Our search and rescue school needs its own training robot, and I'd like our team to design and build it in our workshop, about 10 a year. It's a radio-controlled tracked vehicle with a pair of flippers at each end, used on a dry indoor course of ramps, timber and rubble. It has to climb 35° ramps and single steps of 75 mm, and drive at 0.5 m/s on the flat. Each pair of flippers must give 20 N m. Trainees will drop it onto its flippers, and that mustn't wreck the drive. If the radio goes quiet it must stop driving within half a second and stay put, even on the ramp.

With the flippers parked up it may be 600 mm long, and it must pass an opening 400 mm wide and 250 mm high. Keep it under 20 kg, with a handle at each end that takes 150 N upward. The driver needs a lit view ahead and behind, plus a view from at least 180 mm above the floor, both ways. It should run 1.5 hours on a charge at a mean draw of 110 W. Use the packs we already have: 22.2 V, 10 Ah, 160 × 84 × 54 mm, 1.35 kg, charged through a 5.5 × 2.1 mm plug. The front camera is our usual 46 mm square box camera with a 49 mm lens and a 1/4-20 thread.

Think of a mid-priced machine: it has to last and be easy to repair, but nobody pays for exotic parts. We have mills, lathes, a welding bay, printers and a router, and we can send out for laser cutting, bending, castings, gear cutting, mouldings, anodising and circuit boards.

The designer's answer:

**What the ramp and the flippers ask**

I allow 15 kg for the robot, but my sum of the parts is nearer 17.1 kg. I size with the higher figure until one has been weighed. On 35° the pull is 17.1 × 9.81 × sin 35° = 96 N. With 24-tooth belt pulleys of 10 mm pitch the pitch radius is 38.2 mm, so each track needs 96 × 0.0382 / 2 = 1.8 N m. Turning on the spot with flippers raised asks about the same: at a friction of 0.7, 0.7 × 168 × 0.269 / 4 = 7.9 N m, or 48 N at belts 164 mm apart.

A flipper is 161.9 mm between centres. If the robot stands on all its tips with the arms level, each pair carries 84 N, which is 13.6 N m. The 20 N m asked for covers that.

**Two shafts on one axis**

I could pivot the flippers ahead of the track axles, but then each flipper belt would need its own drive. On the same axis, the main pulley and the flipper's root pulley stand web to web on one key, and all belts on a side run at one speed. So a 12 mm cross shaft runs through 20 mm hollow track shafts. The hollow shaft is thinnest under its keys, where the bush seats leave 1 mm. A key's force there is 9 N m / 10 mm = 900 N at peak. The thin wall then sees 9,000 / (2 × 227 × 1) = 20 N/mm² in shear, and C45 yields at about 175.

The hollow shaft runs in two 6804 bearings, 23 mm between centres. The main pulley is a cup round the bearing housing, so its belt pulls within 1 mm of the outer bearing's centre. The flipper belt overhangs by 35.5 mm. At the drive's peak it pulls with 2 × 9 / 0.0382 = 471 N. With the robot's 168 N on top, the outer bearing sees 639 × 58.5 / 23 = 1,625 N, under its static rating of about 2.3 kN.

Four flipper motors would let each arm move alone, but two more cost about 0.8 kg and the chassis is already full. I key both arms of a pair to one cross shaft.

**Fitting the motors between the tracks**

The side plates stand 112 mm apart inside. A track motor with gearhead, brake and encoder is 173 mm long, so it can't lie across. I use right-angle heads and lay the two motors side by side along the chassis, 2 mm apart. An 80 W motor with a 15:1 head gives 1.8 N m, and a 20:40 spur pair makes that 3.5 N m at 160 rpm. That is twice what the ramp asks, at 0.64 m/s.

Each flipper pair has a 30 W worm gearmotor of 9 N m. Through 18:42 teeth it gives 9 × 2.33 = 21 N m, so I rate it at 20. The worm holds the arms without a brake, which also means that a fall can't drive it back. A friction hub therefore sits between gear and shaft, set to 32 N m: above the drive's peak of 28, and low enough to spare the spur teeth, which see 1,219 / (12 × 1.25 × 0.31) = 262 N/mm² and yield at 650. If one arm takes all of that:
- The arm's key sees 32,000 / 6 / (24 × 1.5) = 148 N/mm², under the 305 or so at which its C45 hub yields.
- The shaft, taken as the 9.5 mm left beside its key seat, sees 190 N/mm² in shear. Quenched and tempered 42CrMo4 bears 375.
- The arm, taken as 10 × 20 mm of 6061 all along, sees 198 N × 126 mm / 667 mm³ = 37 N/mm², and yields at 240.

**Where the battery goes**

Between floor and lid the body has 53 mm, and the pack is 54 mm at its thinnest. A taller body would raise everything above it, and the boards need the floor. I hang the pack in a case on the left wall, outside the main track and between the flippers. The price is an overall width of 340 mm, a case bottom only 12 mm off the ground, and flippers that can't turn full circle. They travel from 90° down to 48° up in front and 54° up behind, where switches stop them. Rubble could crush a lithium pack hung that low in thin aluminium, so 1.5 mm stainless plates are bonded into the case under the pack and along its outer side, and the case's ends are of the same sheet. That adds 0.43 kg. Foam fills the 4 mm at the pack's ends and inner side, and the 2.7 mm that the steel leaves at its outer side. Whether 1.5 mm is enough must be shown by a drop test with a dummy pack.

The front camera sits in a cage of 60 mm square tube, between two lamps. A small camera looks back between two more. A third rides on a folding arm on the right, lifted by one servo and tilted by another through three equal gears. Even 0.4 kg at the lens would ask 0.4 × 9.81 × 0.128 = 0.5 N m of a lift servo rated at 0.8. The arm has its own bush, so the servo's spline carries only torque.

**Making ten a year**

No mould or die pays at this number. Side plates, arms, mounts and body walls are milled from 6061, with both axle seats of a side plate bored in one set-up. Pulleys, rollers and housings are turned. The pulleys' side flanges are separate rings, because an integral flange would block the cutter that mills the grooves from the ends. Floor, lid and brackets are laser-cut 5052 sheet, which bends without cracking. The battery case is sawn from stock profile, and its ends and guard plates are laser-cut 304 sheet. Drive gears are hobbed in 42CrMo4, and the handles are bent from 8 mm stainless rod.

I buy the belts, motors, friction hubs, bearings, servos, cameras, radios and meters. The belts are polyurethane with steel cords, and their welded cleats are of a softer grade.

**Leads and the stop**

The pack feeds a push-pull main switch, a 25 A fuse and a relay for the motor rail. The relay drops 300 ms after the last radio frame, and the spring-applied track brakes lose their current with it. Each brake holds 0.2 × 15 × 2 = 6 N m at its track against the ramp's 1.8. Motor leads drop through windows in the floor, and leads through the walls have rubber grommets. The camera arm's leads bend at its lift axis.

**Assembly and service**

Each chassis half is built on the bench with axles, gears and motors. The halves then join through the bottom and end plates. Main belts go on with their pulleys, followed by the upper body, boards, camera arm, battery case, lid, lamps and cameras. The flippers follow, then their limit switches. Each flipper is held by one M5 screw and an end washer, so a damaged one comes off quickly. An eccentric tip axle tensions each flipper belt. A roller in a slot tensions the main belt, but its nut is inside and the bottom plate must come off to reach it, on the left the battery case too. That isn't easy repair: the roller needs a stud that can't turn, and the bottom plate an opening at its nut.

**Check against the brief**

- Length, flippers at their upper stops: met, 571 mm.
- Opening of 400 × 250 mm: met, 340 wide and 205 high at the rear flipper tips.
- Mass under 20 kg: met by my sum of 17.1 kg, but over my own 15 kg. Stronger flipper gearmotors and any thicker floor come on top, with 2.9 kg left for them. To be weighed.
- 35° ramp: met on torque; grip is to be tested. At the friction of 0.7 used above it is 0.7 × 168 × cos 35° = 96 N, no more than the pull, so the belts have soft cleats of 65 Shore A. If these reach 0.9 it is 124 N, and turning on the spot then takes 2.4 N m of each track's 3.5. A friction of 0.3 on the sliders would add 0.8 N m on the ramp, making 2.6, and 1 N m in a turn, making 3.4, which can draw on the peak of 9. The camera cage reaches 311 mm ahead of the middle, and the flippers lead it only below about 25°. The driver must enter a ramp with them low.
- 75 mm step: met on geometry. At 30° the flipper tip passes 20 mm over the edge, and is then pressed down to lift the front. The lamps hang 69 mm above the floor, so the front must be lifted before they reach the edge. A riser above 99 mm can meet the camera cage first, so ordinary stairs are doubtful.
- 0.5 m/s: met, 0.64 m/s.
- 20 N m a pair: not shown, as 21 N m before friction in gears and bushes is too thin a margin. It takes the stronger gearmotor named below, then a test.
- Drops onto the flippers: missed. Torque is limited to 32 N m, which still puts 13.7 N m on a gearmotor rated at 9. It gives only 12 at its own peak, so I need a stronger one, limited to the same peak of 28 at the arms, whose gears may take 13.7 × 1.2 = 16.4 N m in a shock; the fifth is my allowance for scatter in the hub. That also widens the margin above, but adds weight, and whether one fits in the 46 mm of height under the track motors is still to be checked. With the arms straight down the hub can't slip, so a fall's load on the axle bearings has to be worked out too. Drops are then to be tested with it.
- Radio loss: the relay opens at 300 ms and the brakes have more than three times the torque needed. Down the 35° ramp it's missed: even a friction of 0.9 slows it by only 1.6 m/s², so from 0.64 m/s it stands after 0.3 + 0.4 = 0.7 s. The controller must cap the speed there or drop the relay sooner. Stopping time is then to be tested.
- Handles at 150 N: met in the rods, about 72 N/mm² in front and 75 behind. The floor relies on the side walls to stiffen it, so the whole body is to be tested. Lifting all 17.1 kg by one handle would be 168 N, so use both. Someone will still use one, and a jerk can double the load to 336 N. The rods bear that, at 161 and 168 N/mm² against the 205 or so at which 304 yields. The screws, walls and floor have yet to be worked out for it, so I count it as missed. All of them, rods included, are then to be tested at twice the final weight; the floor may get thicker.
- Lit views ahead and behind: met, with two lamps at each end.
- High view: met, 138 + 73 = 211 mm with the arm upright, looking either way.
- 1.5 hours: 222 Wh / 110 W = 2 hours on paper; to be tested.
- Your packs and camera: met. The 54 mm pack lies in a case 62.4 mm wide inside, of which the steel takes 1.5, with a socket for the 5.5 × 2.1 mm plug, and the 46 mm camera in a tube 52 mm wide inside.
- Easy to repair: missed at the main belts' tension rollers, until they get the stud and the opening named above.
- Built to last: not shown; wear of belts, sliders, bushes and motor brushes must be measured in a long run.
- Price: not costed; parts and hours must be added up before release.

The belly clears the ground by only 11.5 mm, so loose rubble can ground it. Your course has rubble, so this stays open: if it hangs there in trials, larger pulleys must lift it. The body isn't sealed against water or fine dust.

The model that follows has neither the stronger flipper gearmotors nor a body worked out for a jerked lift by one handle. Both hold up its release, the handles first, and so do the drop test of the pack's guard and the other open points above.

design.py (build123d, millimetres) builds the pieces and their assembly, and ends with product, the parts list, where each made piece names the folder of its shop programs. Its other words: bodies: what moves as one, the first standing still; joins: how the copies of a body hold; joints: a tree, each at 0 in the pose drawn; stops: copies that meet at the end of a range; couples: gears, screws, belts and cables; rolls: how it runs on the floor; cables: drawn only; order: each copy with the way it comes from, and how far; show: about six seconds of the product at work; along: threaded on before the wire is fixed; bends: pressed aside as the other moves; yearly: how many are made in a year; spec: the ratings, loads, sizes and flows of such a product; drives: what moves each axis; tools: tool points with their payload; tolerances: datums, sizes and fits that matter, by piece. Part 1 of 4:

FILE: design.py
"""Tracked rescue robot with four flippers. The front is toward -y; left is -x."""

import math
from collections import namedtuple
from contextlib import contextmanager

from build123d import *


RIGHT, BACK, UP = Vector(1, 0, 0), Vector(0, 1, 0), Vector(0, 0, 1)
EDGE = 0.5  # lead-in on bores, spigots and shaft ends
BREAK = 0.3  # chamfer on the cut edges of plates that are too large to tumble
TRIPOD = 6.35  # 1/4-20 UNC, the camera's mounting thread
THREAD_PITCH = {2: 0.4, 3: 0.5, 4: 0.7, 5: 0.8, 6: 1, TRIPOD: 1.27}
CLEARANCE = {2: 2.4, 3: 3.4, 4: 4.5, 5: 5.5, 6: 6.6}

# Belts and pulleys, profile T10 to DIN 7721
BELT_PITCH, BELT_W, BELT_BACK, BELT_TOOTH, BELT_CORD = 10, 30, 2, 2.5, 0.93
CLEAT_H, CLEAT_FOOT, CLEAT_TOP = 5, 7.5, 5.5
ROOT_TEETH, TIP_TEETH = 24, 15
ROOT_R, TIP_R = (n * BELT_PITCH / (2 * math.pi) - BELT_CORD for n in (ROOT_TEETH, TIP_TEETH))
GROOVE_DEPTH, GROOVE_R, GROOVE_FLAT, GROOVE_FLANK = 3, 2, 1.2, 25  # round-bottomed
PULLEY_W, FLANGE_T, FLANGE_PRESS = 36, 2, 0.09
ROOT_SPIGOT, ROOT_FLANGE, TIP_SPIGOT, TIP_FLANGE = 66, 80, 36, 51
PULLEY_CUP, PULLEY_WEB, PULLEY_WINDOW, PULLEY_WINDOW_R = 63, 10, 18, 21.5
MAIN_X = 64  # inner face of the main pulley
ROOT_X = MAIN_X + PULLEY_W
MAIN_BELT, BELT_SLACK = 780, 1.2  # the tension roller takes up the slack
AXLE_Y, AXLE_Z = (MAIN_BELT - BELT_SLACK - ROOT_TEETH * BELT_PITCH) / 4, ROOT_R + BELT_BACK + CLEAT_H

# Axles: a hollow track shaft round the flippers' cross shaft
HOLLOW_D, HOLLOW_BORE, HOLLOW_END, HOLLOW_RELIEF, COLLAR_D, COLLAR_T = 20, 13, 108.8, 19.6, 23.5, 2
CROSS_D, CROSS_HALF = 12, 150.2
SLIP, SEAT_PRESS, BUSH_PRESS, RUBBER_PRESS = 0.04, 0.012, 0.08, 0.4
JOURNAL_PRESS, SEAT_PLAY, TIP_PLAY, BEARING_FLOAT = 0.01, 0.02, 0.01, 0.1  # k5, H7, g6: only the ring that turns against the load is tight
AXLE_BEARING, TIP_BEARING = (20, 32, 7, 23.8), (8, 19, 6, 11.4)  # 6804 and 698: bore, outside, width, inner ring
HOUSING_D, HOUSING_L, HOUSING_FLANGE, HOUSING_FLANGE_T, HOUSING_SCREW_R = 38, 30, 56, 4, 23.5
AXLE_BUSH, ROLLER_BUSH = (12, 14, 10, 20), (8, 10, 6, 15)  # bore, outside, length, flange
KEY_W, SHORT_KEY, LONG_KEY, HOLLOW_KEY_SEAT, CROSS_KEY_SEAT = 4, 16, 28, 2, 2.5  # DIN 6885 A

# Flippers
FRONT_ANGLE, REAR_ANGLE = 37.5, 45  # both arms of a pair are keyed parallel
FRONT_HIGHEST, REAR_HIGHEST, LOWEST = 48, 54, -90  # upward, the limit switches end the travel
FLIPPER_L = 161.9  # centres of a 520 belt
ARM_X, ARM_T, ARM_H, ARM_NOSE, ARM_BOSS, ARM_SLIT, CLAMP_OFFSET = 140, 10, 20, 19, 40, 1.5, 12.5
HUB_D, HUB_PILOT, HUB_FLANGE_T, HUB_SCREW_R, HUB_KEY_X = 21, 20, 4, 15, 127  # the arm's steel hub lies in the cup of the root pulley
THRUST_WASHER, END_WASHER, END_FLOAT = (18, 32, 1.5), (5.3, 20, 1.5), 0.2  # bore, outside, thickness
TIP_SEAT, TIP_COLLAR, TIP_THROW, TIP_SLOT = 9.5, 10.5, 1, (2, 1.5)  # the eccentric tip axle tensions the belt
ROLLER_R, ROLLER_FLANGE, ROLLER_WAIST, ROLLER_RECESS, ROLLER_BOSS, ROLLER_LUG = 17, 40, 16, 9.6, 1.2, 7
BELT_SLOPE = math.asin((ROOT_R - TIP_R) / FLIPPER_L)
ROLLERS = [(u, round((u * math.sin(BELT_SLOPE) - ROOT_R + BELT_TOOTH + ROLLER_R + 0.1) / math.cos(BELT_SLOPE), 1)) for u in (65, 112)]

# Chassis: two like halves, one turned end for end. Sizes are those of the right half
SIDE_X, SIDE_T, SIDE_HALF, BOTTOM_Z, SIDE_Z, FLOOR_Z, END_T = 56, 6, 165, 11.5, 14, 107.5, 5
CHASSIS_X, CHASSIS_Y, SIDE_MID = SIDE_X + SIDE_T, SIDE_HALF + END_T, SIDE_X + SIDE_T / 2
SKID_Y, SKID_ANGLE, SKID_L, SKID_R, SIDE_CHAMFER, END_Z = 151, 45, 24.5, 4, 16, 31
SIDE_POCKETS, SIDE_POCKET_DEPTH = [(-52, 78, 28, 96), (-152, -84, 76, 102), (84, 104, 28, 55)], 4
Spur = namedtuple("Spur", "module teeth width bore hub length key", defaults=(None,))
DRIVE_GEAR, DRIVE_PINION = Spur(1.25, 40, 8, 20, 30, 19, (4, 12.2)), Spur(1.25, 20, 8, 8, 16, 14, (3, 5.4))
FLIPPER_GEAR, FLIPPER_PINION = Spur(1.25, 42, 12, 24, 0, 12), Spur(1.25, 18, 12, 10, 18, 17.5, (3, 6.4))
BACKLASH, GEAR_GAP = 0.1, 6  # from a gear motor's face to its pinion
GEAR_X = SIDE_X - COLLAR_T - DRIVE_GEAR.length  # inner end of the drive shaft
DRIVE_CENTRES = DRIVE_GEAR.module * (DRIVE_GEAR.teeth + DRIVE_PINION.teeth) / 2
FLIPPER_CENTRES = FLIPPER_GEAR.module * (FLIPPER_GEAR.teeth + FLIPPER_PINION.teeth) / 2
MOTOR_BEARING, WORM_BEARING = 105, -11  # direction from the axle to the pinion
MOTOR_Y, MOTOR_Z = AXLE_Y + DRIVE_CENTRES * math.cos(math.radians(MOTOR_BEARING)), AXLE_Z + DRIVE_CENTRES * math.sin(math.radians(MOTOR_BEARING))
WORM_U, WORM_V = FLIPPER_CENTRES * math.cos(math.radians(WORM_BEARING)), FLIPPER_CENTRES * math.sin(math.radians(WORM_BEARING))
MOTOR_X, WORM_X = SIDE_X - COLLAR_T - DRIVE_GEAR.width - GEAR_GAP, 15  # the gear motors' faces
MOUNT_T, MOUNT_H, LEG_W, LEG_SCREW, LEG_DOWEL = 5, 40, 11, 14.5, 6.5
MOTOR_LEG, WORM_LEG = -33, WORM_U + 20
MOTOR_BOX, MOTOR_PILOT, MOTOR_SCREW_R = 38, 22, 15.5  # the track motors lie side by side, along the chassis
MOTOR_TRAIN = [(36, 34), (40, 75), (36, 16), (30, 10)]  # behind the bevel box: planetary stages, motor, brake, encoder; diameter and length
SLIP_HUB_D, SLIP_HUB_L, SLIP_FLANGE, SLIP_NUT, SLIP_PITCH = 45, 31.5, FLIPPER_PINION.length - FLIPPER_PINION.width, (36, 8), 1.5
SLIP_HUB_X = WORM_X + GEAR_GAP
WORM_BOX, WORM_NOSE, WORM_PILOT, WORM_SCREWS, WORM_CAN = (58, 40, 34), 20, 16, [(u, v) for u in (-11, 31) for v in (-14, 14)], (31, 57)
OUTPUT_SHAFT = (25, 5)  # length inside the gear box, and its collar
SENSOR_D, SENSOR_T, SENSOR_EAR = 28, 8, 19
SLIDER_L, SLIDER_W, SLIDER_H, SLIDER_FOOT, SLIDER_BACK = 176, 35, 18, 5, 6
SLIDER_Z, SLIDER_SCREWS = CLEAT_H + BELT_BACK + BELT_TOOTH + 0.1, [(y, 21.5) for y in (-60, 0, 60)]
TENSION_Y, TENSION_LIFT, TENSION_MOST, TENSION_RECESS = -66, 11.1, 16, 18  # a roller in a slot lifts the main belt's upper run, and takes up 0 to 2.5 of its length
TENSION_LOW = AXLE_Z + ROOT_R - BELT_TOOTH - ROLLER_R - 0.1

# Upper body
BODY_X, BODY_FRONT, BODY_REAR, WALL_Z, FRAME_Z, LID_Z, LID_T = 97, -141, 163, 110, 155, 163, 1.5
SIDE_WALL_T, END_WALL_T, WALL_WEB, WALL_FLANGE = 12, 15, 2.5, 7
WALL_BAND, WALL_RECESS = 6, 0.6
ROOM_X, ROOM_FRONT, ROOM_REAR = BODY_X - SIDE_WALL_T, BODY_FRONT + END_WALL_T, BODY_REAR - END_WALL_T
WALL_MID, FRAME_LIP = (WALL_Z + FRAME_Z) / 2, 3
LID, LID_Y, LID_SCREW_X, LID_SCREW_Y = (188, 296), 13, 90.3, 144
METER, METER_CUT, METER_X = (29, 48), (26.5, 45.5), -65.7
METERS = [(METER_X, -49.5 + 57 * k) for k in range(4)]
HANDLE_D, HANDLE_X, HANDLE_Z, HANDLE_SUNK, HANDLE_STUB, HANDLE_R = 8, 53, 128, 10, 15, (12, 14)
HANDLE_CRANKS = {"front": (67, 35), "rear": (52, 23)}  # lean and leg: each bar stands 30 or more clear of the frame
HANDLE_RING, HANDLE_RING_BORE = (17, 3.5), 8.1
SWITCH_AT, SWITCH_BUSH, SWITCH_BUSH_L = (-70, 137), 12, 9
PLUNGER_D, PLUNGER_SHOULDER, PLUNGER_THREAD, PLUNGER_STROKE = 6, 18, (5, 10), 6  # pulled for on, pushed for off
AERIAL_AT, VIDEO_LEAD_AT = (-100, 142), (-104, 126)
BATTERY_LEAD_AT, ARM_LEAD_AT, REAR_SWITCH_LEAD_AT = (-20, 134), (-22, 120), (136, 142)
CABLE_BUSH, GROMMET, WIDE_GROMMET, LAMP_GROMMET = (8, 10, 13, 13), (5.4, 7, 3.5, 10), (12, 14, 3.5, 17), (5.4, 9, 3, 12)  # bore, hole, length, flange
BATTERY_GROMMET = (18, 20, 3.5, 24)  # passes an XT60 plug
FRONT_LEADS, SPARE_LEAD = [(-77, 130), (1, 126), (-13, 139), (5, 138)], (77, 130)
REAR_LEADS = [(x, 128) for x in (-24, 0, 24)]  # wide enough for the leads' plugs
FLOOR_WINDOWS = [(0, -57, 78, 132), (0, 30, 108, 30), (0, 98, 104, 90)]

# Boards
BOARD_T, BOARD_Z, BOARD_MARGIN = 1.6, FLOOR_Z + 8, 4.5
DRIVER_BOARD, DRIVERS = (100, 58), {"front": Pos(0, -90, BOARD_Z) * Rot(0, 0, 180), "rear": Pos(0, -17, BOARD_Z)}
CONTROL_BOARD, CONTROL = (140, 96), Pos(8, 94, BOARD_Z)
DRIVER_PLUGS = {"supply": (0, 21), "signal": (0, -23), "track": (-25, -22), "flipper": (25, 3)}
CONTROL_PLUGS = {"battery": (51, -33), "front rail": (-50, -38), "rear rail": (-36, -38),
                 **{name: (x, 41) for name, x in (("rear limit", -55), ("rear angle", -42), ("rear lamps", -28), ("right encoder", -12), ("tilt servo", 5), ("lift servo", 20), ("servo supply", 37), ("video", 54))},
                 **{name: (x, 31) for name, x in (("front limit", -55), ("front angle", -42), ("front lamps", -28), ("left encoder", -12), ("front driver", 9), ("rear driver", 31), ("meters", 52))},
                 "radio": (-55, 20), "gauge": (15, -3)}
RADIO, RADIO_AT, REGULATOR, REGULATOR_AT = (24, 42, 12), (-69, -100), (20, 42, 11), (71, 20)

# Cameras and lamps
CAGE, CAGE_WALL, CAGE_FRONT, CAGE_L, CAGE_TOP, CAGE_WINDOW, CAGE_WINDOW_Y = 60, 4, -311, 106, 159, (45, 46), 31.5
CAMERA, CAMERA_L, CAMERA_FRONT, LENS_L, LENS_D = 46, 46, -254, 49, 33
VIDEO_SOCKET, VIDEO_PLUG = (-13, 10, 9.6, 12), (14, 16, 8, 32)  # BNC
TRIPOD_SCREW_L, TRIPOD_SOCKET = 12.7, 6.5  # ISO 1222
BAR_HALF, BAR_T, BAR_BACK, BAR_END, BAR_NOSE, BAR_KINK, BAR_SCREW, CAMERA_SCREW_Y = 90, 4, -212, -232, -245, 41, (21, -224), -230
LAMP, LAMP_X, LAMP_BACK, LAMP_POCKET, LAMP_FLOOR, COVER_T, GASKET_T, GASKET_FITTED = (51, 90, 18), 65, -213, (44.6, 76), 3.5, 3, 1, 0.8
LAMP_SCREW, COVER_SCREW = 15.5, (22, 41.5)
LAMP_BOARD, LAMP_LEAD, LAMP_BOARD_SCREW = (43, 74), 32, (11, 33.7)
LEDS, OPTIC_D, OPTIC_H = [(x, y) for x in (-11, 11) for y in (-24, 0, 24)], 21.5, 12
LAMP_PLUG, LAMP_PLUG_AT = (5, 7, 14), (72, -188, 146)
NOSE_T, NOSE_R, NOSE_NECK, NOSE_PAD, NOSE_PAD_Z, NOSE_REACH = 6, 9, 34, 64, (45, 73), 76
RIB_T, RIB_REACH, RIB_TIP, RIB_SCREWS = 8, 64, 21, ((28, 54), (24, 42))  # under the nose bracket
TAIL_T, TAIL_Z, TAIL_NECK, TAIL_DROP, REAR_LAMP_BACK = 3, 70, 96, 32, 207
MINI, MINI_L, MINI_SCREW, REAR_CAMERA_Y = 32, 28, 8, 200  # rear and head cameras

# Battery box and flipper limit switches
BOX_X, BOX_Y, BOX_Z, BOX_W, BOX_H, BOX_L, BOX_WALL, BOX_LEG, BOX_END_T = -137, 1, 86, 66, 148, 168, 1.8, 2.5, 1.5
BOX_PORT, BOX_PORT_D, BOX_FLUTE = (29.3, 70.2), 7, (16, 6, 0.4)
BOX_TOP, HANGER_T, HANGER_X, HANGER_ENDS = BOX_Z + BOX_H / 2, 3, -125, ((-64, 84), (-77, 92))
HANGER_SCREWS = [(-117.5, 9 + 63 * k) for k in (-1, 0, 1)]
BOX_STAYS = [(-55, 120), (55, 120)]
GAUGE, GAUGE_CUT, GAUGE_AT = (35, 90), (28, 74), (-143.5, 40)
BATTERY, BATTERY_Z, FOAM_T, FOAM_Y, FOAM_POST, PAD_T, SQUEEZE = (54, 160, 84), 66, 10, 62, 9, 5, 0.6
STEEL_T, FLOOR_STEEL, SIDE_STEEL = 1.5, (52, 167), (167, 92)  # the pack's guard: a plate between the lower screw ports, and one along the outer side
BATTERY_PLUG, BATTERY_SOCKET, PLUG_PITCH = (8, 15.5, 16), 7, 7.2  # XT60
CHARGE_PLUG, CHARGE_PLUG_Y, JACK_D, JACK_AT = (5.2, 10.2, 14), 15, 8, (15, 135)  # XT30 at the pack, 5.5 x 2.1 socket in the outer shell
GUSSET_T, GUSSET_REACH, GUSSET_Z, GUSSET_TIP, FRONT_GUSSET_Y, REAR_GUSSET_Y = 3, 42, (112, 154), 132, -136, 125
GUSSET_LEAD, GUSSET_SCREW_X, GUSSET_SCREW_Z = (20, 128), 33, (117, 126)
GUSSET_FOOT, GUSSET_FOOT_SCREWS = 27, [(19, 122), (19, 143)]
HOLDER_T, HOLDER_FOOT, HOLDER_Z, HOLDER_SPAN = 3, 16, (99, 131), 44
LIMIT_REACH, LIMIT_Z, LEVER_DROP, LEVER_STAND = {1: 18, -1: 21}, 115, 23, 7.5
LIMIT, LIMIT_SCREWS = (16, 28, 10), [(-5.15, 11.1), (5.15, -11.1)]  # micro switch, holes 22.2 x 10.3; it trips after 4 at the lever's tip

# Camera arm and video transmitter
LIFT_Y, LIFT_Z, LIFT_ANGLE, LIFT_RANGE, TILT_RANGE = -42, 138, 4, 120, 90  # the lift servo stands inside the right wall
SERVO, SERVO_AXIS, SERVO_TOP, SERVO_TAB, SERVO_SPLINE, SERVO_CUT = (40, 20, 27), 10, 6, 2.5, 13.5, (41, 21)
SERVO_SCREWS = [(SERVO_AXIS + u, v) for u in (-24, 24) for v in (-5, 5)]  # standard servo, holes 48 x 10
HORN_D, HORN_SCREW_R, HORN_TOP = 20, 7, 18
LIFT_BUSH, LIFT_BUSH_FLANGE_T = (25, 28, 11.5, 35), 1.5  # ISO 3547
LIFT_BLOCK_T, LIFT_BLOCK_R, LIFT_BLOCK_TAIL, LIFT_BLOCK_SCREWS = 11.5, 16.5, (56, -9.5), [(41, -4), (41, 11), (51, 3.5)]  # the arm's own bearing
REST_D, REST_U = 8, 62  # the stowed arm lies on a peg
MAST_T, MAST_H, MAST_INNER, MAST_OUTER, MAST_TAIL, TILT_SERVO_U = 4, 27, BODY_X + LIFT_BLOCK_T + LIFT_BUSH_FLANGE_T + END_FLOAT, 151, -15, 23
IDLER_GEAR, HEAD_GEAR, SERVO_GEAR = Spur(1, 25, 4, 5, 12, 9.6), Spur(1, 25, 4, 6, 14, 9.3), Spur(1, 25, 4, 5.9, 0, 4)
IDLER_U, HEAD_U, TILT_GEAR_X = TILT_SERVO_U + 25, TILT_SERVO_U + 50, MAST_OUTER + SERVO_SPLINE
MAST_GAP, STRUT_W, STRUT_SCREW = MAST_OUTER - MAST_INNER - MAST_T, 8, 9
YOKE_HUB, YOKE_TRAY, YOKE_CAMERA, HEAD_SHAFT_D, HEAD_FLAT = 12, 3, 16, 6, 2.5
ARM_TIE, ARM_TIE_WAY = Vector(140, 6, 172), Vector(0, 0.8, 0.6)
VIDEO, VIDEO_AT, VIDEO_SCREW, GUARD_T, GUARD_X, GUARD_Y, GUARD_Z, GUARD_STRAP, GUARD_FOOT = (22, 22, 40), (-74, 106), 12, 3, 142, (-88, -57), (64, 128), (103, 120), 30
SUPPLY_PLUG, SUPPLY_PLUG_AT, SUPPLY_SOCKET, VIDEO_AERIAL = (6, 9, 14), (134, 93), 4, (-117, 131)


def at(origin, z_dir=UP, x_dir=None):
    return Location(Plane(origin=origin, x_dir=x_dir, z_dir=z_dir))


def across(x, y=0, z=0, turn=0):
    """A frame whose z points to the right, its x to the rear and its y up."""
    return at((x, y, z), RIGHT, BACK) * Rot(0, 0, turn)


def polar(radius, angle):
    return radius * math.cos(math.radians(angle)), radius * math.sin(math.radians(angle))


def ring(radius, count, start=0):
    return [polar(radius, start + 360 * k / count) for k in range(count)]


def corners(u, v):
    return [(a * u, b * v) for a in (-1, 1) for b in (-1, 1)]


def level(points, z):
    return [(x, y, z) for x, y in points]


def board_screws(size):
    return corners(size[0] / 2 - BOARD_MARGIN, size[1] / 2 - BOARD_MARGIN)


# Holes
Drilling = namedtuple("Drilling", "at along d depth tap thread sink ream", defaults=(0, 0, 0, False))


def plain(d, points, depth, along=-UP):
    return [Drilling(Vector(p), along, d, depth) for p in points]


def clear(size, points, depth, along=-UP):
    return plain(CLEARANCE[size], points, depth, along)


def sunk(size, points, depth, along=-UP):
    return [h._replace(sink=round(2.24 * size, 2)) for h in clear(size, points, depth, along)]


def reamed(d, points, depth, along=-UP):
    return [h._replace(ream=True) for h in plain(d, points, depth, along)]


def tapped(size, points, thread, along=-UP):
    pitch = THREAD_PITCH[size]
    return [Drilling(Vector(p), along, round(size - pitch, 2), thread + 3 * pitch, size, thread) for p in points]


def beyond(holes, size, thread):
    """The tapped holes that take the screws of these through holes."""
    return [tapped(size, [h.at + h.along * h.depth], thread, h.along)[0] for h in holes]


def moved(place, holes):
    turn = Location((0, 0, 0), place.orientation)
    return [h._replace(at=(place * Pos(h.at)).position, along=(turn * Pos(h.along)).position) for h in holes]


def within(place, holes):
    return moved(place.inverse(), holes)


def drill(holes):
    """Cuts the holes from the part in hand; a thread stands at its major diameter."""
    tools = []
    for h in holes:
        r = (h.tap or h.d) / 2
        mouth = [(h.sink / 2, 0), (r, h.sink / 2 - r)] if h.sink else [(r, 0)]
        core = [(r, h.thread), (h.d / 2, h.thread)] if h.tap else []
        section = [(0, 0), *mouth, *core, (h.d / 2, h.depth), (0, h.depth)]
        face = Face(Wire.make_polygon([(a, 0, b) for a, b in section]))
        tools.append(Solid.revolve(face, 360, Axis.Z).moved(at(h.at, h.along)))
    add(tools, mode=Mode.SUBTRACT)


# Outlines
def broken(section):
    """(radius, z) corners of a turned section that is listed as (diameter, z) or (diameter, z, chamfer)."""
    points, out = [Vector(p[0] / 2, p[1]) for p in section], []
    for k, (p, given) in enumerate(zip(points, section)):
        sides = (points[k - 1], points[(k + 1) % len(points)])
        out += [p + (q - p).normalized() * given[2] for q in sides] if len(given) > 2 else [p]
    return [(p.X, p.Y) for p in out]


def turn(section, mode=Mode.ADD):
    """Adds or cuts the turned section, about z."""
    revolve(Face(Wire.make_polygon([(r, 0, z) for r, z in broken(section)])), Axis.Z, mode=mode)


def tube(bore, outside, length, edge=None):
    chamfered = (edge,) if edge else ()
    hole = chamfered if bore else ()
    return [(bore, 0, *hole), (outside, 0, *chamfered), (outside, length, *chamfered), (bore, length, *hole)]


def outline(points, radius=1):
    """A polygon with round corners; a point's third number is a radius of its own."""
    with BuildSketch(mode=Mode.PRIVATE) as sketch:
        Polygon(*[p[:2] for p in points], align=None)
        for p in points:
            if r := p[2] if len(p) > 2 else radius:
                fillet(sketch.vertices().sort_by_distance((*p[:2], 0))[0], r)
    face = sketch.sketch.face()
    return face if face.normal_at().Z > 0 else -face


def panel(x0, x1, y0, y1, radius=1):
    return outline([(x0, y0), (x1, y0), (x1, y1), (x0, y1)], radius)


def centred(size, radius=1, x=0, y=0):
    return panel(x - size[0] / 2, x + size[0] / 2, y - size[1] / 2, y + size[1] / 2, radius)


def both_sides(points):
    """A symmetric outline from its half on +x."""
    return [*points, *[(-p[0], *p[1:]) for p in reversed(points)]]


def layer(face, z0, z1, mode=Mode.ADD):
    """Adds or cuts the outline between two heights."""
    extrude(face.moved(Pos(0, 0, z0)), z1 - z0, dir=UP, mode=mode)


def skin_edges(part):
    """The edges of a flat piece's two faces."""
    levels = part.edges().group_by(Axis.Z)
    return levels[0] + levels[-1]


def disc(d, x=0, y=0):
    return Face(Wire.make_circle(d / 2)).moved(Pos(x, y))


def elbow(t, y0, y1, place=Location(), radius=None):
    """The bend between a base on z = 0 to t and a flange on x = 0 to t; its inside radius is t unless given."""
    r = t + (radius or t)
    section = Face(Wire.make_polygon([(r, y0, 0), (r, y1, 0), (r, y1, t), (r, y0, t)]))
    add(Solid.revolve(section, 90, Axis((r, 0, r), (0, 1, 0))).moved(place))


def flange(face, t, x=0):
    """Stands an outline, drawn as (height, y), upright between x and x + t."""
    extrude(face.moved(Location(Plane((x + t, 0, 0), UP, -RIGHT))), t, dir=-RIGHT)


def spur_outline(gear):
    """Involute teeth of 20 degrees, with a gap on +x."""
    pitch, angle, step = gear.module * gear.teeth / 2, math.radians(20), 360 / gear.teeth
    base, root, tip = pitch * math.cos(angle), pitch - 1.25 * gear.module, pitch + gear.module
    involute = lambda a: math.tan(a) - a
    half = lambda r: math.degrees((math.pi * gear.module / 2 - BACKLASH) / (2 * pitch) + involute(angle) - involute(math.acos(min(1, base / r))))
    low = base if base > root + 0.1 else root
    radii, edges = (low, (low + tip) / 2, tip), []
    for k in range(gear.teeth):
        mid = (k + 0.5) * step
        edges += [Edge.make_three_point_arc(*[polar(r, mid + side * half(r)) for r in radii]) for side in (-1, 1)]
        edges.append(Edge.make_three_point_arc(*[polar(tip, mid + side * half(tip)) for side in (-1, 0, 1)]))
        edges.append(Edge.make_three_point_arc(*[polar(root, a) for a in (mid + half(low), mid + step / 2, mid + step - half(low))]))
        if low > root:
            edges += [Edge.make_line(polar(root, mid + side * half(low)), polar(low, mid + side * half(low))) for side in (-1, 1)]
    return Face(Wire(edges))


def meshing(gear, turned, bearing, mate):
    """How far the mate, which lies at that bearing from the gear, is turned."""
    return bearing + 180 - (180 - (bearing - turned) * gear.teeth) / mate.teeth


def groove_path(rim):
    """The centre line of a belt groove's round corners, in from outside the rim and out again."""
    x, y = rim - GROOVE_DEPTH + GROOVE_R, GROOVE_FLAT / 2
    dx, dy = polar(GROOVE_DEPTH + GROOVE_R, GROOVE_FLANK)
    return [(x + dx, -y - dy), (x, -y), (x, y), (x + dx, y + dy)]


def belt_grooves(rim, teeth):
    with BuildSketch(mode=Mode.PRIVATE) as groove:
        Polygon(*groove_path(rim), align=None)
        offset(amount=GROOVE_R)
    return [groove.sketch.face().rotate(Axis.Z, 360 * k / teeth) for k in range(teeth)]


def keyway(width, to):
    return panel(0, to, -width / 2, width / 2, 0)


def key_seat(z, length, floor):
    """Cuts a round-ended seat on the +x side of a shaft."""
    with BuildSketch(Plane((floor, 0, z), UP, RIGHT), mode=Mode.PRIVATE) as seat:
        SlotOverall(length, KEY_W)
    extrude(seat.sketch, KEY_W, dir=RIGHT, mode=Mode.SUBTRACT)


# Where the pieces stand
HALVES = {"right": Location(), "left": Rot(0, 0, 180)}
SIDE_PLATE = across(SIDE_X)
BOTTOM, FLOOR, FRAME, LID_PLACE = Pos(0, 0, BOTTOM_Z), Pos(0, 0, FLOOR_Z), Pos(0, 0, FRAME_Z), Pos(0, LID_Y, LID_Z)
FRONT_PLATE, REAR_PLATE = at((0, -SIDE_HALF, 0), -BACK, RIGHT), at((0, SIDE_HALF, 0), BACK, -RIGHT)
MOTOR_MOUNT, WORM_MOUNT = across(MOTOR_X, MOTOR_Y, MOTOR_Z), across(WORM_X, -AXLE_Y, AXLE_Z)
SLIDER, TENSIONER = across(CHASSIS_X, 0, SLIDER_Z), across(ROOT_X, TENSION_Y, TENSION_LOW + TENSION_LIFT) * Rot(180, 0, 0)
FRONT_WALL, REAR_WALL = at((0, BODY_FRONT, 0), -BACK, RIGHT), at((0, BODY_REAR, 0), BACK, -RIGHT)
RIGHT_WALL, LEFT_WALL = across(BODY_X), at((-BODY_X, 0, 0), -RIGHT, -BACK)
CAGE_PLACE, BAR = Pos(0, CAGE_FRONT, CAGE_TOP - CAGE / 2), Pos(0, BAR_BACK, CAGE_TOP)
FRONT_LAMPS = [at((x, LAMP_BACK, CAGE_TOP - LAMP[1] / 2), -BACK, RIGHT) for x in (-LAMP_X, LAMP_X)]
REAR_LAMPS = [at((x, REAR_LAMP_BACK, TAIL_Z + LAMP[1] / 2), BACK, RIGHT) for x in (-LAMP_X, LAMP_X)]
NOSE, TAIL = at((0, -CHASSIS_Y, CAGE_TOP - CAGE), -UP, -BACK), at((0, CHASSIS_Y, TAIL_Z), -UP, BACK)
NOSE_RIB = NOSE * at((0, RIB_T / 2, 0), -BACK, RIGHT)
INNER_SHELL = at((BOX_X, BOX_Y + BOX_L / 2, BOX_Z), -BACK, RIGHT)
OUTER_SHELL = INNER_SHELL * Rot(0, 0, 180)
BOX_ENDS = [at((BOX_X, BOX_Y + side * BOX_L / 2, BOX_Z), BACK * side, RIGHT * -side) for side in (-1, 1)]
HANGER, JACK = Pos(0, 0, BOX_TOP), at((BOX_X - BOX_W / 2, *JACK_AT), -RIGHT)
LIFT_SERVO, LIFT_BLOCK = across(ROOM_X, LIFT_Y, LIFT_Z), across(BODY_X, LIFT_Y, LIFT_Z)
MAST = across(0, LIFT_Y, LIFT_Z, LIFT_ANGLE)
ARM_REST = MAST * Pos(REST_U, -(MAST_H + REST_D) / 2, BODY_X)
TILT_SERVO = MAST * Pos(TILT_SERVO_U, 0, MAST_OUTER) * Rot(0, 0, 180)
HEAD = MAST * Pos(HEAD_U, 0, (MAST_INNER + MAST_T + MAST_OUTER) / 2) * Rot(0, 0, -LIFT_ANGLE)
GUARD = at((GUARD_X, GUARD_Y[1], 0), -RIGHT, -BACK)

# Screw patterns that two pieces share, in the robot's frame; chassis patterns are those of the right half
BOTTOM_SCREWS = sunk(3, [(SIDE_MID, y, BOTTOM_Z) for y in (-142, -96, 96, 142)], SIDE_Z - BOTTOM_Z, UP)
BOTTOM_DOWELS = [(SIDE_MID, y, SIDE_Z) for y in (-30, 30)]
END_SCREWS = {end: sunk(3, [(SIDE_MID, end * CHASSIS_Y, z) for z in (38, 92)], END_T, BACK * -end) for end in (-1, 1)}
DECK_SCREWS = sunk(3, [(SIDE_MID, y, WALL_Z) for y in (-70, 0, 70)], WALL_Z - FLOOR_Z)
HOUSING_HOLES = clear(3, level(ring(HOUSING_SCREW_R, 4, 45), SIDE_T + HOUSING_FLANGE_T), HOUSING_FLANGE_T)
HOUSINGS = [across(SIDE_X, y, AXLE_Z) for y in (-AXLE_Y, AXLE_Y)]
LEGS = {"motor": (MOTOR_Y + MOTOR_LEG, MOTOR_Z), "worm": (WORM_LEG - AXLE_Y, AXLE_Z + WORM_V)}
LEG_SCREWS = {name: sunk(4, [(CHASSIS_X, y, z + side * LEG_SCREW) for side in (-1, 1)], SIDE_T, -RIGHT) for name, (y, z) in LEGS.items()}
LEG_DOWELS = {name: [(SIDE_X, y, z + side * LEG_DOWEL) for side in (-1, 1)] for name, (y, z) in LEGS.items()}
SLIDER_HOLES = clear(4, [(CHASSIS_X + SLIDER_BACK, y, z) for y, z in SLIDER_SCREWS], SLIDER_BACK, -RIGHT)
WALL_FEET = {"front": [(x, BODY_FRONT + END_WALL_T / 2) for x in (-80, 80)], "rear": [(x, BODY_REAR - END_WALL_T / 2) for x in (-80, 80)],
             "left": [(-LID_SCREW_X, y) for y in (-110, 30, 132)], "right": [(LID_SCREW_X, y) for y in (-110, 30, 132)]}
WALL_SCREWS = {wall: sunk(3, level(points, FLOOR_Z), WALL_Z - FLOOR_Z, UP) for wall, points in WALL_FEET.items()}
LID_POINTS = {"front": [(72 * k, LID_Y - LID_SCREW_Y) for k in (-1, 0, 1)], "rear": [(72 * k, LID_Y + LID_SCREW_Y) for k in (-1, 0, 1)],
              "left": [(-LID_SCREW_X, LID_Y + 59 * k) for k in range(-2, 3)], "right": [(LID_SCREW_X, LID_Y + 107 * k) for k in (-1, 0, 1)]}
FRAME_POINTS = {"front": [(0.5 * x, y) for x, y in LID_POINTS["front"][::2]], "rear": [(0.5 * x, y) for x, y in LID_POINTS["rear"][::2]],
                "left": [(-LID_SCREW_X, y) for y in (-88, 108)], "right": [(LID_SCREW_X, y) for y in (-115, 90)]}
LID_SCREWS = clear(3, level(sum(LID_POINTS.values(), []), LID_Z + LID_T), LID_T)
FRAME_SCREWS = sunk(3, level(sum(FRAME_POINTS.values(), []), LID_Z), LID_Z - FRAME_Z)
BOARDS = [*(("Driver board", DRIVER_BOARD, place) for place in DRIVERS.values()), ("Control board", CONTROL_BOARD, CONTROL)]
STANDOFFS = [tuple((place * Pos(*point)).position)[:2] for _, size, place in BOARDS for point in board_screws(size)]
HANDLE_HOLES = plain(5, [(x, HANDLE_Z, -END_WALL_T) for x in (-HANDLE_X, HANDLE_X)], END_WALL_T - HANDLE_SUNK, UP)
HANDLE_SOCKETS = plain(HANDLE_D + 0.6, [(x, HANDLE_Z, 0) for x in (-HANDLE_X, HANDLE_X)], HANDLE_SUNK)
NOSE_SCREWS = clear(4, [(x, -CHASSIS_Y - NOSE_T, z) for x in (-11, 11) for z in (51, 77)], NOSE_T, BACK)
SHELF_RIB_SCREWS = moved(NOSE, sunk(4, [(u, 0, 0) for u in RIB_SCREWS[0]], NOSE_T, UP))
PAD_RIB_SCREWS = moved(NOSE, sunk(4, [(0, 0, w) for w in RIB_SCREWS[1]], NOSE_T, RIGHT))
CAGE_SCREWS = clear(4, [(x, y, CAGE_TOP - CAGE - NOSE_T) for x in (-11, 11) for y in (-213, -237)], NOSE_T, UP)
BAR_SCREWS = sunk(4, [(side * BAR_SCREW[0], BAR_SCREW[1], CAGE_TOP + BAR_T) for side in (-1, 1)], BAR_T)
CAMERA_SCREW = clear(6, [(0, CAMERA_SCREW_Y, CAGE_TOP + BAR_T)], BAR_T + CAGE_WALL)
lamp_screws = lambda kind, lamps, t: [h for lamp in lamps for h in moved(lamp, kind(3, [(x, LAMP[1] / 2 + t, LAMP[2] / 2) for x in (-LAMP_SCREW, LAMP_SCREW)], t, -BACK))]
FRONT_LAMP_SCREWS, REAR_LAMP_SCREWS = lamp_screws(clear, FRONT_LAMPS, BAR_T), lamp_screws(sunk, REAR_LAMPS, TAIL_T)
TAIL_SCREWS = clear(4, [(x, CHASSIS_Y + TAIL_T, 47) for x in (-38, 0, 38)], TAIL_T, -BACK)
REAR_CAMERA = at((0, REAR_CAMERA_Y, TAIL_Z + MINI / 2), BACK, -RIGHT)
HEAD_CAMERA = HEAD * at((YOKE_CAMERA, 0, 0), RIGHT, -UP)
mini_screws = lambda camera, t: moved(camera, sunk(3, [(x, -MINI / 2 - t, MINI_L / 2) for x in (-MINI_SCREW, MINI_SCREW)], t, BACK))
BOX_END_HOLES = clear(3, level(corners(*BOX_PORT), BOX_END_T), BOX_END_T)
HANGER_HOLES = clear(3, level(HANGER_SCREWS, BOX_TOP + HANGER_T), HANGER_T)
STAY_L = -BODY_X - BOX_X - BOX_W / 2
STAY_SCREWS = clear(4, [(BOX_X + BOX_W / 2 - BOX_WALL, y, z) for y, z in BOX_STAYS], BOX_WALL + STAY_L, RIGHT)
LIFT_SERVO_SCREWS = moved(LIFT_SERVO, clear(3, level(SERVO_SCREWS, -SERVO_TAB), SERVO_TAB, UP))
LIFT_BLOCK_HOLES, REST_SCREW = sunk(3, level(LIFT_BLOCK_SCREWS, LIFT_BLOCK_T), LIFT_BLOCK_T), clear(4, [(0, 0, -WALL_WEB)], WALL_WEB, UP)
TILT_SERVO_SCREWS = moved(TILT_SERVO, clear(3, level(SERVO_SCREWS, -SERVO_TAB), SERVO_TAB, UP))
GUARD_SCREWS = clear(3, [(BODY_X + GUARD_T, GUARD_Y[1] + y, WALL_Z + WALL_FLANGE / 2) for y in (10, 22)], GUARD_T, -RIGHT)
VIDEO_SCREWS = clear(3, [(GUARD_X, VIDEO_AT[0], VIDEO_AT[1] + side * VIDEO_SCREW) for side in (-1, 1)], GUARD_T, -RIGHT)

# The gussets and switch holders are mirrored pairs: hand 1 stands in front, hand -1 behind
GUSSETS = {1: at((-BODY_X, FRONT_GUSSET_Y, 0), BACK, -RIGHT), -1: at((-BODY_X, REAR_GUSSET_Y, 0), -BACK, -RIGHT)}
HOLDERS = {hand: place * Pos(HOLDER_SPAN) * Rot(0, 180, 0) for hand, place in GUSSETS.items()}
gusset_foot_screws = lambda hand: clear(3, [(GUSSET_T, hand * z, y) for y, z in GUSSET_FOOT_SCREWS], GUSSET_T, -RIGHT)
holder_screws = lambda hand: clear(3, [(HOLDER_SPAN - GUSSET_SCREW_X, hand * z, HOLDER_T) for z in GUSSET_SCREW_Z], HOLDER_T)
limit_screws = lambda hand: clear(3, [(-LIMIT[2], hand * (LIMIT_Z + v), LIMIT_REACH[hand] + u) for u, v in LIMIT_SCREWS], LIMIT[2], RIGHT)


def both_halves(holes):
    return [h for half in HALVES.values() for h in moved(half, holes)]


# Chassis
SIDE_OUTLINE = outline(both_sides([(SIDE_HALF - SIDE_CHAMFER, SIDE_Z, 6), (SIDE_HALF, SIDE_Z + SIDE_CHAMFER), (SIDE_HALF, FLOOR_Z)]), 0)
SIDE_RECESSES = [panel(*pocket, 8) for pocket in SIDE_POCKETS]
SIDE_BORES = [(y, AXLE_Z) for y in (-AXLE_Y, AXLE_Y)]
PINION_WINDOW = disc(DRIVE_PINION.hub + 2, MOTOR_Y, MOTOR_Z)
TENSION_SEAT, TENSION_SLOT = (centred((w, w + TENSION_MOST), w / 2 - 0.1, TENSION_Y, TENSION_LOW + TENSION_MOST / 2) for w in (TENSION_RECESS, CLEARANCE[6]))
TENSION_DEPTH = ARM_X - ROOT_X - PULLEY_W - (MAIN_X - CHASSIS_X)
SIDE_HOLES = within(SIDE_PLATE, [
    *beyond([h for place in HOUSINGS for h in moved(place, HOUSING_HOLES)], 3, SIDE_T), *beyond(SLIDER_HOLES, 4, SIDE_T),
    *sum(LEG_SCREWS.values(), []), *reamed(3, [(CHASSIS_X, y, z) for _, y, z in sum(LEG_DOWELS.values(), [])], SIDE_T, -RIGHT),
    *beyond([*BOTTOM_SCREWS, *DECK_SCREWS], 3, 8.5), *beyond(END_SCREWS[-1] + END_SCREWS[1], 3, 7), *reamed(3, BOTTOM_DOWELS, 8, UP)])


def make_side_plate():
    with BuildPart() as part:
        layer(SIDE_OUTLINE, 0, SIDE_T)
        for recess in SIDE_RECESSES:
            layer(recess, SIDE_T - SIDE_POCKET_DEPTH, SIDE_T, Mode.SUBTRACT)
        layer(TENSION_SEAT, SIDE_T - TENSION_DEPTH, SIDE_T, Mode.SUBTRACT)
        for window in (PINION_WINDOW, TENSION_SLOT):
            layer(window, 0, SIDE_T, Mode.SUBTRACT)
        drill([h._replace(sink=HOUSING_D + 2 * EDGE) for h in plain(HOUSING_D, level(SIDE_BORES, SIDE_T), SIDE_T)])
        drill(SIDE_HOLES)
    return part.part


BOTTOM_HOLES = within(BOTTOM, both_halves([*BOTTOM_SCREWS, *reamed(3, BOTTOM_DOWELS, SIDE_Z - BOTTOM_Z)]))
BOTTOM_T = SIDE_Z - BOTTOM_Z


def bottom_outline(half_length):
    """Waisted where the sliders lie against the side plates."""
    wide, narrow, waist = CHASSIS_X + 1.5, CHASSIS_X - 0.2, SLIDER_L / 2 + 1.5
    return outline(both_sides([(wide, -half_length, 0), (wide, -waist), (narrow, -waist, 0.5), (narrow, waist, 0.5), (wide, waist), (wide, half_length, 0)]), 0.8)


def make_bottom_plate():
    """Both ends are bent up as skids."""
    tip, inward = Vector(SKID_Y, 0) + polar(SKID_L, SKID_ANGLE), Vector(polar(BOTTOM_T, SKID_ANGLE + 90))
    knee = SKID_Y - BOTTOM_T * math.tan(math.radians(SKID_ANGLE / 2))
    section = outline(both_sides([(SKID_Y, 0, SKID_R + BOTTOM_T), tuple(tip)[:2], tuple(tip + inward)[:2], (knee, BOTTOM_T, SKID_R)]), 0)
    crosses = lambda edge: math.isclose(edge.length, BOTTOM_T, abs_tol=0.01)
    with BuildPart() as part:
        layer(bottom_outline(CHASSIS_Y), 0, END_Z - BOTTOM_Z)
        extrude(section.moved(across(0)), ROOT_X, both=True, mode=Mode.INTERSECT)
        cut_faces = [f for f in part.faces() if any(map(crosses, f.edges()))]
        chamfer([e for f in cut_faces for e in f.edges() if not crosses(e)], BREAK)
        drill(BOTTOM_HOLES)
    return part.part


END_HOLES = within(FRONT_PLATE, [*END_SCREWS[-1], *moved(HALVES["left"], END_SCREWS[1]), *plain(4, [(x, -CHASSIS_Y, END_Z + 6) for x in (-17, 17)], END_T, BACK)])
FRONT_PLATE_HOLES = END_HOLES + within(FRONT_PLATE, beyond(NOSE_SCREWS, 4, END_T))
REAR_PLATE_HOLES = END_HOLES + within(REAR_PLATE, beyond(TAIL_SCREWS, 4, END_T))


def end_plate(holes):
    with BuildPart() as part:
        layer(panel(-CHASSIS_X - 1, CHASSIS_X + 1, END_Z, FLOOR_Z), 0, END_T)
        drill(holes)
    return part.part


def make_front_plate():
    return end_plate(FRONT_PLATE_HOLES)


def make_rear_plate():
    return end_plate(REAR_PLATE_HOLES)


def leg_holes(name, place):
    return within(place, [*beyond(LEG_SCREWS[name], 4, 11.5), *reamed(3, LEG_DOWELS[name], 7, -RIGHT)])


MOTOR_FACE_HOLES = sunk(3, level(ring(MOTOR_SCREW_R, 4, 45), MOUNT_T), MOUNT_T)
MOTOR_MOUNT_OUTLINE = outline([(MOTOR_LEG - LEG_W / 2, -MOUNT_H / 2), (MOUNT_H / 2, -MOUNT_H / 2, 12), (MOUNT_H / 2, MOUNT_H / 2, 12), (MOTOR_LEG - LEG_W / 2, MOUNT_H / 2)], 2)
MOTOR_MOUNT_LEG = centred((LEG_W, MOUNT_H), 2, MOTOR_LEG)
MOTOR_MOUNT_HOLES = [*MOTOR_FACE_HOLES, *leg_holes("motor", MOTOR_MOUNT)]


def make_motor_mount():
    with BuildPart() as part:
        layer(MOTOR_MOUNT_OUTLINE, 0, MOUNT_T)
        layer(MOTOR_MOUNT_LEG, MOUNT_T, SIDE_X - MOTOR_X)
        layer(disc(MOTOR_PILOT), 0, MOUNT_T, Mode.SUBTRACT)
        drill(MOTOR_MOUNT_HOLES)
    return part.part


WORM_FACE_HOLES = sunk(4, [(WORM_U + u, WORM_V + v, MOUNT_T) for u, v in WORM_SCREWS], MOUNT_T)
SENSOR_SCREWS = clear(3, [(0, v, -2) for v in (-SENSOR_EAR, SENSOR_EAR)], 2, UP)
WORM_END, WORM_LOW, WORM_HIGH = WORM_U + WORM_BOX[0] - WORM_NOSE, WORM_V - MOUNT_H / 2, WORM_V + MOUNT_H / 2
WORM_MOUNT_OUTLINE = outline([(-12, WORM_LOW), (WORM_END, WORM_LOW), (WORM_END, WORM_HIGH), (10, WORM_HIGH, 7), (10, SENSOR_EAR + 6), (-12, SENSOR_EAR + 6)], 4)
WORM_MOUNT_LEG = centred((LEG_W, MOUNT_H), 2, WORM_LEG, WORM_V)
WORM_MOUNT_HOLES = [*WORM_FACE_HOLES, *leg_holes("worm", WORM_MOUNT), *plain(CROSS_D + 2, [(0, 0, MOUNT_T)], MOUNT_T), *tapped(3, [(*tuple(h.at)[:2], MOUNT_T) for h in SENSOR_SCREWS], MOUNT_T)]


def make_worm_mount():
    with BuildPart() as part:
        layer(WORM_MOUNT_OUTLINE, 0, MOUNT_T)
        layer(WORM_MOUNT_LEG, MOUNT_T, SIDE_X - WORM_X)
        layer(disc(WORM_PILOT, WORM_U, WORM_V), 0, MOUNT_T, Mode.SUBTRACT)
        drill(WORM_MOUNT_HOLES)
    return part.part


SLIDER_OUTLINE = outline(both_sides([(SLIDER_L / 2 - 12, 0, 20), (SLIDER_L / 2, 3), (SLIDER_L / 2, SLIDER_H, 4)]))
SLIDER_DRILLINGS = clear(4, [(y, z - SLIDER_Z, 0) for y, z in SLIDER_SCREWS], SLIDER_BACK, UP)


def make_slider():
    """Carries the lower run of the main belt."""
    with BuildPart() as part:
        layer(SLIDER_OUTLINE, 0, SLIDER_W)
        layer(panel(-SLIDER_L, SLIDER_L, SLIDER_FOOT, 2 * SLIDER_H, 0), SLIDER_BACK, SLIDER_W, Mode.SUBTRACT)
        drill(SLIDER_DRILLINGS)
    return part.part


# Axles
SEAT_D, SEAT_W, FLANGE_TOP = AXLE_BEARING[1] + SEAT_PLAY, AXLE_BEARING[2], SIDE_T + HOUSING_FLANGE_T

HOUSING = [(SEAT_D, 0, EDGE), (HOUSING_D - 0.02, 0, EDGE), (HOUSING_D - 0.02, SIDE_T), (HOUSING_FLANGE, SIDE_T, EDGE), (HOUSING_FLANGE, FLANGE_TOP, EDGE), (HOUSING_D, FLANGE_TOP), (HOUSING_D, HOUSING_L, EDGE),
           (SEAT_D, HOUSING_L, EDGE), (SEAT_D, HOUSING_L - SEAT_W - BEARING_FLOAT), (AXLE_BEARING[1] - 3, HOUSING_L - SEAT_W - BEARING_FLOAT), (AXLE_BEARING[1] - 3, SEAT_W), (SEAT_D, SEAT_W)]


def turned(section, holes=()):
    with BuildPart() as part:
        turn(section)
        if holes:
            drill(holes)
    return part.part


def make_bearing_housing():
    return turned(HOUSING, HOUSING_HOLES)


RELIEF_ENDS = (SEAT_W + 1, HOUSING_L - SEAT_W - 1)


def hollow_section(start):
    """From the inner end at x = start; z is measured from the collar's outer face."""
    z0, z1, journal, slip, seat = start - SIDE_X, HOLLOW_END - SIDE_X, HOLLOW_D + JOURNAL_PRESS, HOLLOW_D - SLIP / 2, AXLE_BUSH[2] - 0.5
    inner_end = [(slip, z0, EDGE), (slip, -COLLAR_T), (COLLAR_D, -COLLAR_T, 0.3)] if z0 < -COLLAR_T else [(COLLAR_D, z0, 0.3)]
    relief = [(journal, RELIEF_ENDS[0]), *[(HOLLOW_RELIEF, z) for z in RELIEF_ENDS], (journal, RELIEF_ENDS[1])]
    return [(AXLE_BUSH[1], z0, EDGE), *inner_end, (COLLAR_D, 0), (journal, 0), *relief, (journal, HOUSING_L), (slip, HOUSING_L + 1), (slip, z1, 0.3),
            (AXLE_BUSH[1], z1, EDGE), (AXLE_BUSH[1], z1 - seat), (HOLLOW_BORE, z1 - seat), (HOLLOW_BORE, z0 + seat), (AXLE_BUSH[1], z0 + seat)]


DRIVE_SHAFT, IDLER_SHAFT = hollow_section(GEAR_X), hollow_section(SIDE_X - COLLAR_T)
PULLEY_KEY = (HOLLOW_END - 1 - SHORT_KEY / 2 - SIDE_X, SHORT_KEY)  # the main and the root pulley stand web to web on it
GEAR_KEY = (GEAR_X + 2 + SHORT_KEY / 2 - SIDE_X, SHORT_KEY)
HOLLOW_KEY_FLOOR, CROSS_KEY_FLOOR = HOLLOW_D / 2 - HOLLOW_KEY_SEAT, CROSS_D / 2 - CROSS_KEY_SEAT


def keyed_shaft(section, keys, floor, holes=()):
    with BuildPart() as part:
        turn(section)
        for z, length in keys:
            key_seat(z, length, floor)
        if holes:
            drill(holes)
    return part.part


def make_drive_shaft():
    return keyed_shaft(DRIVE_SHAFT, [GEAR_KEY, PULLEY_KEY], HOLLOW_KEY_FLOOR)


def make_idler_shaft():
    return keyed_shaft(IDLER_SHAFT, [PULLEY_KEY], HOLLOW_KEY_FLOOR)


CROSS_SHAFT = [(0, -CROSS_HALF), (CROSS_D - SLIP, -CROSS_HALF, EDGE), (CROSS_D - SLIP, CROSS_HALF, EDGE), (0, CROSS_HALF)]
CROSS_KEYS = [(x, LONG_KEY) for x in (SLIP_HUB_X + SLIP_HUB_L / 2, -HUB_KEY_X, HUB_KEY_X)]
CROSS_THREADS = [tapped(5, [(0, 0, side * CROSS_HALF)], 10, UP * -side)[0] for side in (-1, 1)]


def make_cross_shaft():
    return keyed_shaft(CROSS_SHAFT, CROSS_KEYS, CROSS_KEY_FLOOR, CROSS_THREADS)


AXLE_SPACER = tube(HOLLOW_D + 0.1, COLLAR_D, ROOT_X - PULLEY_WEB - SIDE_X - HOUSING_L)
BEARING_SPACER = tube(HOLLOW_D + 0.1, COLLAR_D, HOUSING_L - 2 * SEAT_W)


def make_axle_spacer():
    return turned(AXLE_SPACER)


def make_bearing_spacer():
    return turned(BEARING_SPACER)


def gear_section(gear):
    tip = gear.module * (gear.teeth + 2)
    hub = [(gear.hub, gear.width), (gear.hub, gear.length, 0.3)] if gear.hub else []
    return [(gear.bore, 0, 0.3), (tip, 0), (tip, gear.width), *hub, (gear.bore, gear.length, 0.3)]


def set_screw_hole(gear):
    return tapped(3, [(0, gear.hub / 2, (gear.width + gear.length) / 2)], (gear.hub - gear.bore) / 2 + 1, -BACK)


def spur(gear, set_screw=True):
    teeth = spur_outline(gear)
    with BuildPart() as part:
        turn(gear_section(gear))
        layer(disc(gear.module * (gear.teeth + 4)) - teeth, 0, gear.width, Mode.SUBTRACT)
        if gear.key:
            layer(keyway(*gear.key), 0, gear.length, Mode.SUBTRACT)
        if set_screw:
            drill(set_screw_hole(gear))
    return part.part


def make_drive_gear():
    return spur(DRIVE_GEAR)


def make_drive_pinion():
    return spur(DRIVE_PINION)


def make_flipper_gear():
    """Is squeezed between the linings of the slip hub."""
    return spur(FLIPPER_GEAR, set_screw=False)


def make_flipper_pinion():
    return spur(FLIPPER_PINION)


# Pulleys and flippers
def pulley_rim(rim, spigot):
    d = spigot + FLANGE_PRESS
    return [(d, 0, 0.3), (d, FLANGE_T), (2 * rim, FLANGE_T), (2 * rim, PULLEY_W - FLANGE_T), (d, PULLEY_W - FLANGE_T), (d, PULLEY_W, 0.3)]


TRACK_PULLEY = [(PULLEY_CUP, 0, 0.3), *pulley_rim(ROOT_R, ROOT_SPIGOT), (HOLLOW_D, PULLEY_W, EDGE), (HOLLOW_D, PULLEY_W - PULLEY_WEB, EDGE), (PULLEY_CUP, PULLEY_W - PULLEY_WEB)]
PULLEY_WINDOWS = plain(PULLEY_WINDOW, level(ring(PULLEY_WINDOW_R, 6, 30), PULLEY_W), PULLEY_WEB)
PULLEY_KEYWAY = (KEY_W, HOLLOW_KEY_FLOOR + KEY_W + 0.2)
TIP_BORE, TIP_LAND = TIP_BEARING[1] - SEAT_PRESS, TIP_BEARING[1] - 2.5
TIP_PULLEY = [(TIP_BORE, 0, EDGE), *pulley_rim(TIP_R, TIP_SPIGOT), (TIP_BORE, PULLEY_W, EDGE), (TIP_BORE, PULLEY_W - TIP_SEAT), (TIP_LAND, PULLEY_W - TIP_SEAT), (TIP_LAND, TIP_SEAT), (TIP_BORE, TIP_SEAT)]


def make_track_pulley():
    grooves = belt_grooves(ROOT_R, ROOT_TEETH)
    with BuildPart() as part:
        turn(TRACK_PULLEY)
        extrude(grooves, PULLEY_W, dir=UP, mode=Mode.SUBTRACT)
        layer(keyway(*PULLEY_KEYWAY), 0, PULLEY_W, Mode.SUBTRACT)
        drill(PULLEY_WINDOWS)
    return part.part


def make_tip_pulley():
    grooves = belt_grooves(TIP_R, TIP_TEETH)
    with BuildPart() as part:
        turn(TIP_PULLEY)
        extrude(grooves, PULLEY_W, dir=UP, mode=Mode.SUBTRACT)
    return part.part


TRACK_FLANGE, TIP_FLANGE_RING = ([(bore, 0), (rim, 0), (rim, FLANGE_T, EDGE), (bore, FLANGE_T, 0.3)] for bore, rim in ((ROOT_SPIGOT, ROOT_FLANGE), (TIP_SPIGOT, TIP_FLANGE)))


def make_track_flange():
    return turned(TRACK_FLANGE)


def make_tip_flange():
    return turned(TIP_FLANGE_RING)


TIP_BEARING_X = ROOT_X + TIP_SEAT - TIP_BEARING[2]
TIP_AXLE_X = TIP_BEARING_X + 0.3  # the end screw clamps both inner rings and their spacer
TIP_SHOULDER, TIP_NECK, TIP_AXLE_L = (x - TIP_AXLE_X for x in (ROOT_X + PULLEY_W - TIP_SEAT + TIP_BEARING[2], ARM_X, ARM_X + ARM_T))
TIP_AXLE = [(0, 0), (TIP_BEARING[0] - TIP_PLAY, 0, 0.3), (TIP_BEARING[0] - TIP_PLAY, TIP_SHOULDER), (TIP_COLLAR, TIP_SHOULDER), (TIP_COLLAR, TIP_AXLE_L), (0, TIP_AXLE_L)]
TIP_AXLE_THREAD, TIP_PIN = tapped(5, [(0, 0, 0)], 10.5, UP), disc(TIP_BEARING[0] - SLIP, 0, TIP_THROW)


def make_tip_axle():
    """A screwdriver turns it in the slackened clamp, about its eccentric pin; it is drawn at mid-travel."""
    with BuildPart() as part:
        turn(TIP_AXLE)
        layer(disc(2 * TIP_COLLAR) - TIP_PIN, TIP_NECK, TIP_AXLE_L, Mode.SUBTRACT)
        chamfer(part.edges().group_by(Axis.Z)[-1], EDGE)
        layer(centred((TIP_SLOT[0], 2 * TIP_COLLAR), 0), TIP_AXLE_L - TIP_SLOT[1], TIP_AXLE_L, Mode.SUBTRACT)
        drill(TIP_AXLE_THREAD)
    return part.part


TIP_SPACER = tube(TIP_BEARING[0] + 0.1, TIP_COLLAR, PULLEY_W - 2 * TIP_SEAT)


def make_tip_spacer():
    return turned(TIP_SPACER)


ROLLER_L, ROLLER_WAIST_Z = PULLEY_W + ROLLER_BOSS, (11.5, 29.5)
ROLLER = [(ROLLER_WAIST, 0, EDGE), (ROLLER_FLANGE, 0, EDGE), (ROLLER_FLANGE, FLANGE_T), (2 * ROLLER_R, FLANGE_T), (2 * ROLLER_R, ROLLER_WAIST_Z[0]), (ROLLER_WAIST, ROLLER_WAIST_Z[0]),
          (ROLLER_WAIST, ROLLER_WAIST_Z[1]), (2 * ROLLER_R, ROLLER_WAIST_Z[1]), (2 * ROLLER_R, PULLEY_W - FLANGE_T), (ROLLER_FLANGE, PULLEY_W - FLANGE_T), (ROLLER_FLANGE, PULLEY_W, EDGE),
          (ROLLER_WAIST, PULLEY_W), (ROLLER_WAIST, ROLLER_L), (ROLLER_BUSH[1], ROLLER_L, 0.3), (ROLLER_BUSH[1], ROLLER_RECESS, 0.3), (ROLLER_WAIST, ROLLER_RECESS)]


def make_road_roller():
    return turned(ROLLER)


ARM_END, BOSS_R = FLIPPER_L + ARM_NOSE, ARM_BOSS / 2
ARM_OUTLINE = outline([(-BOSS_R, -BOSS_R, BOSS_R - 0.1), (6, -BOSS_R, 20), (30, -14, 20), (ROLLERS[0][0] - 6, ROLLERS[0][1] - ROLLER_LUG - 0.5, 10), (ROLLERS[1][0] + 5, ROLLERS[1][1] - ROLLER_LUG, 10),
                       (FLIPPER_L - 28, -ARM_H / 2, 20), (ARM_END, -ARM_H / 2), (ARM_END, ARM_H / 2), (36, ARM_H / 2, 20), (6, BOSS_R, 20), (-BOSS_R, BOSS_R, BOSS_R - 0.1)], 0.5)
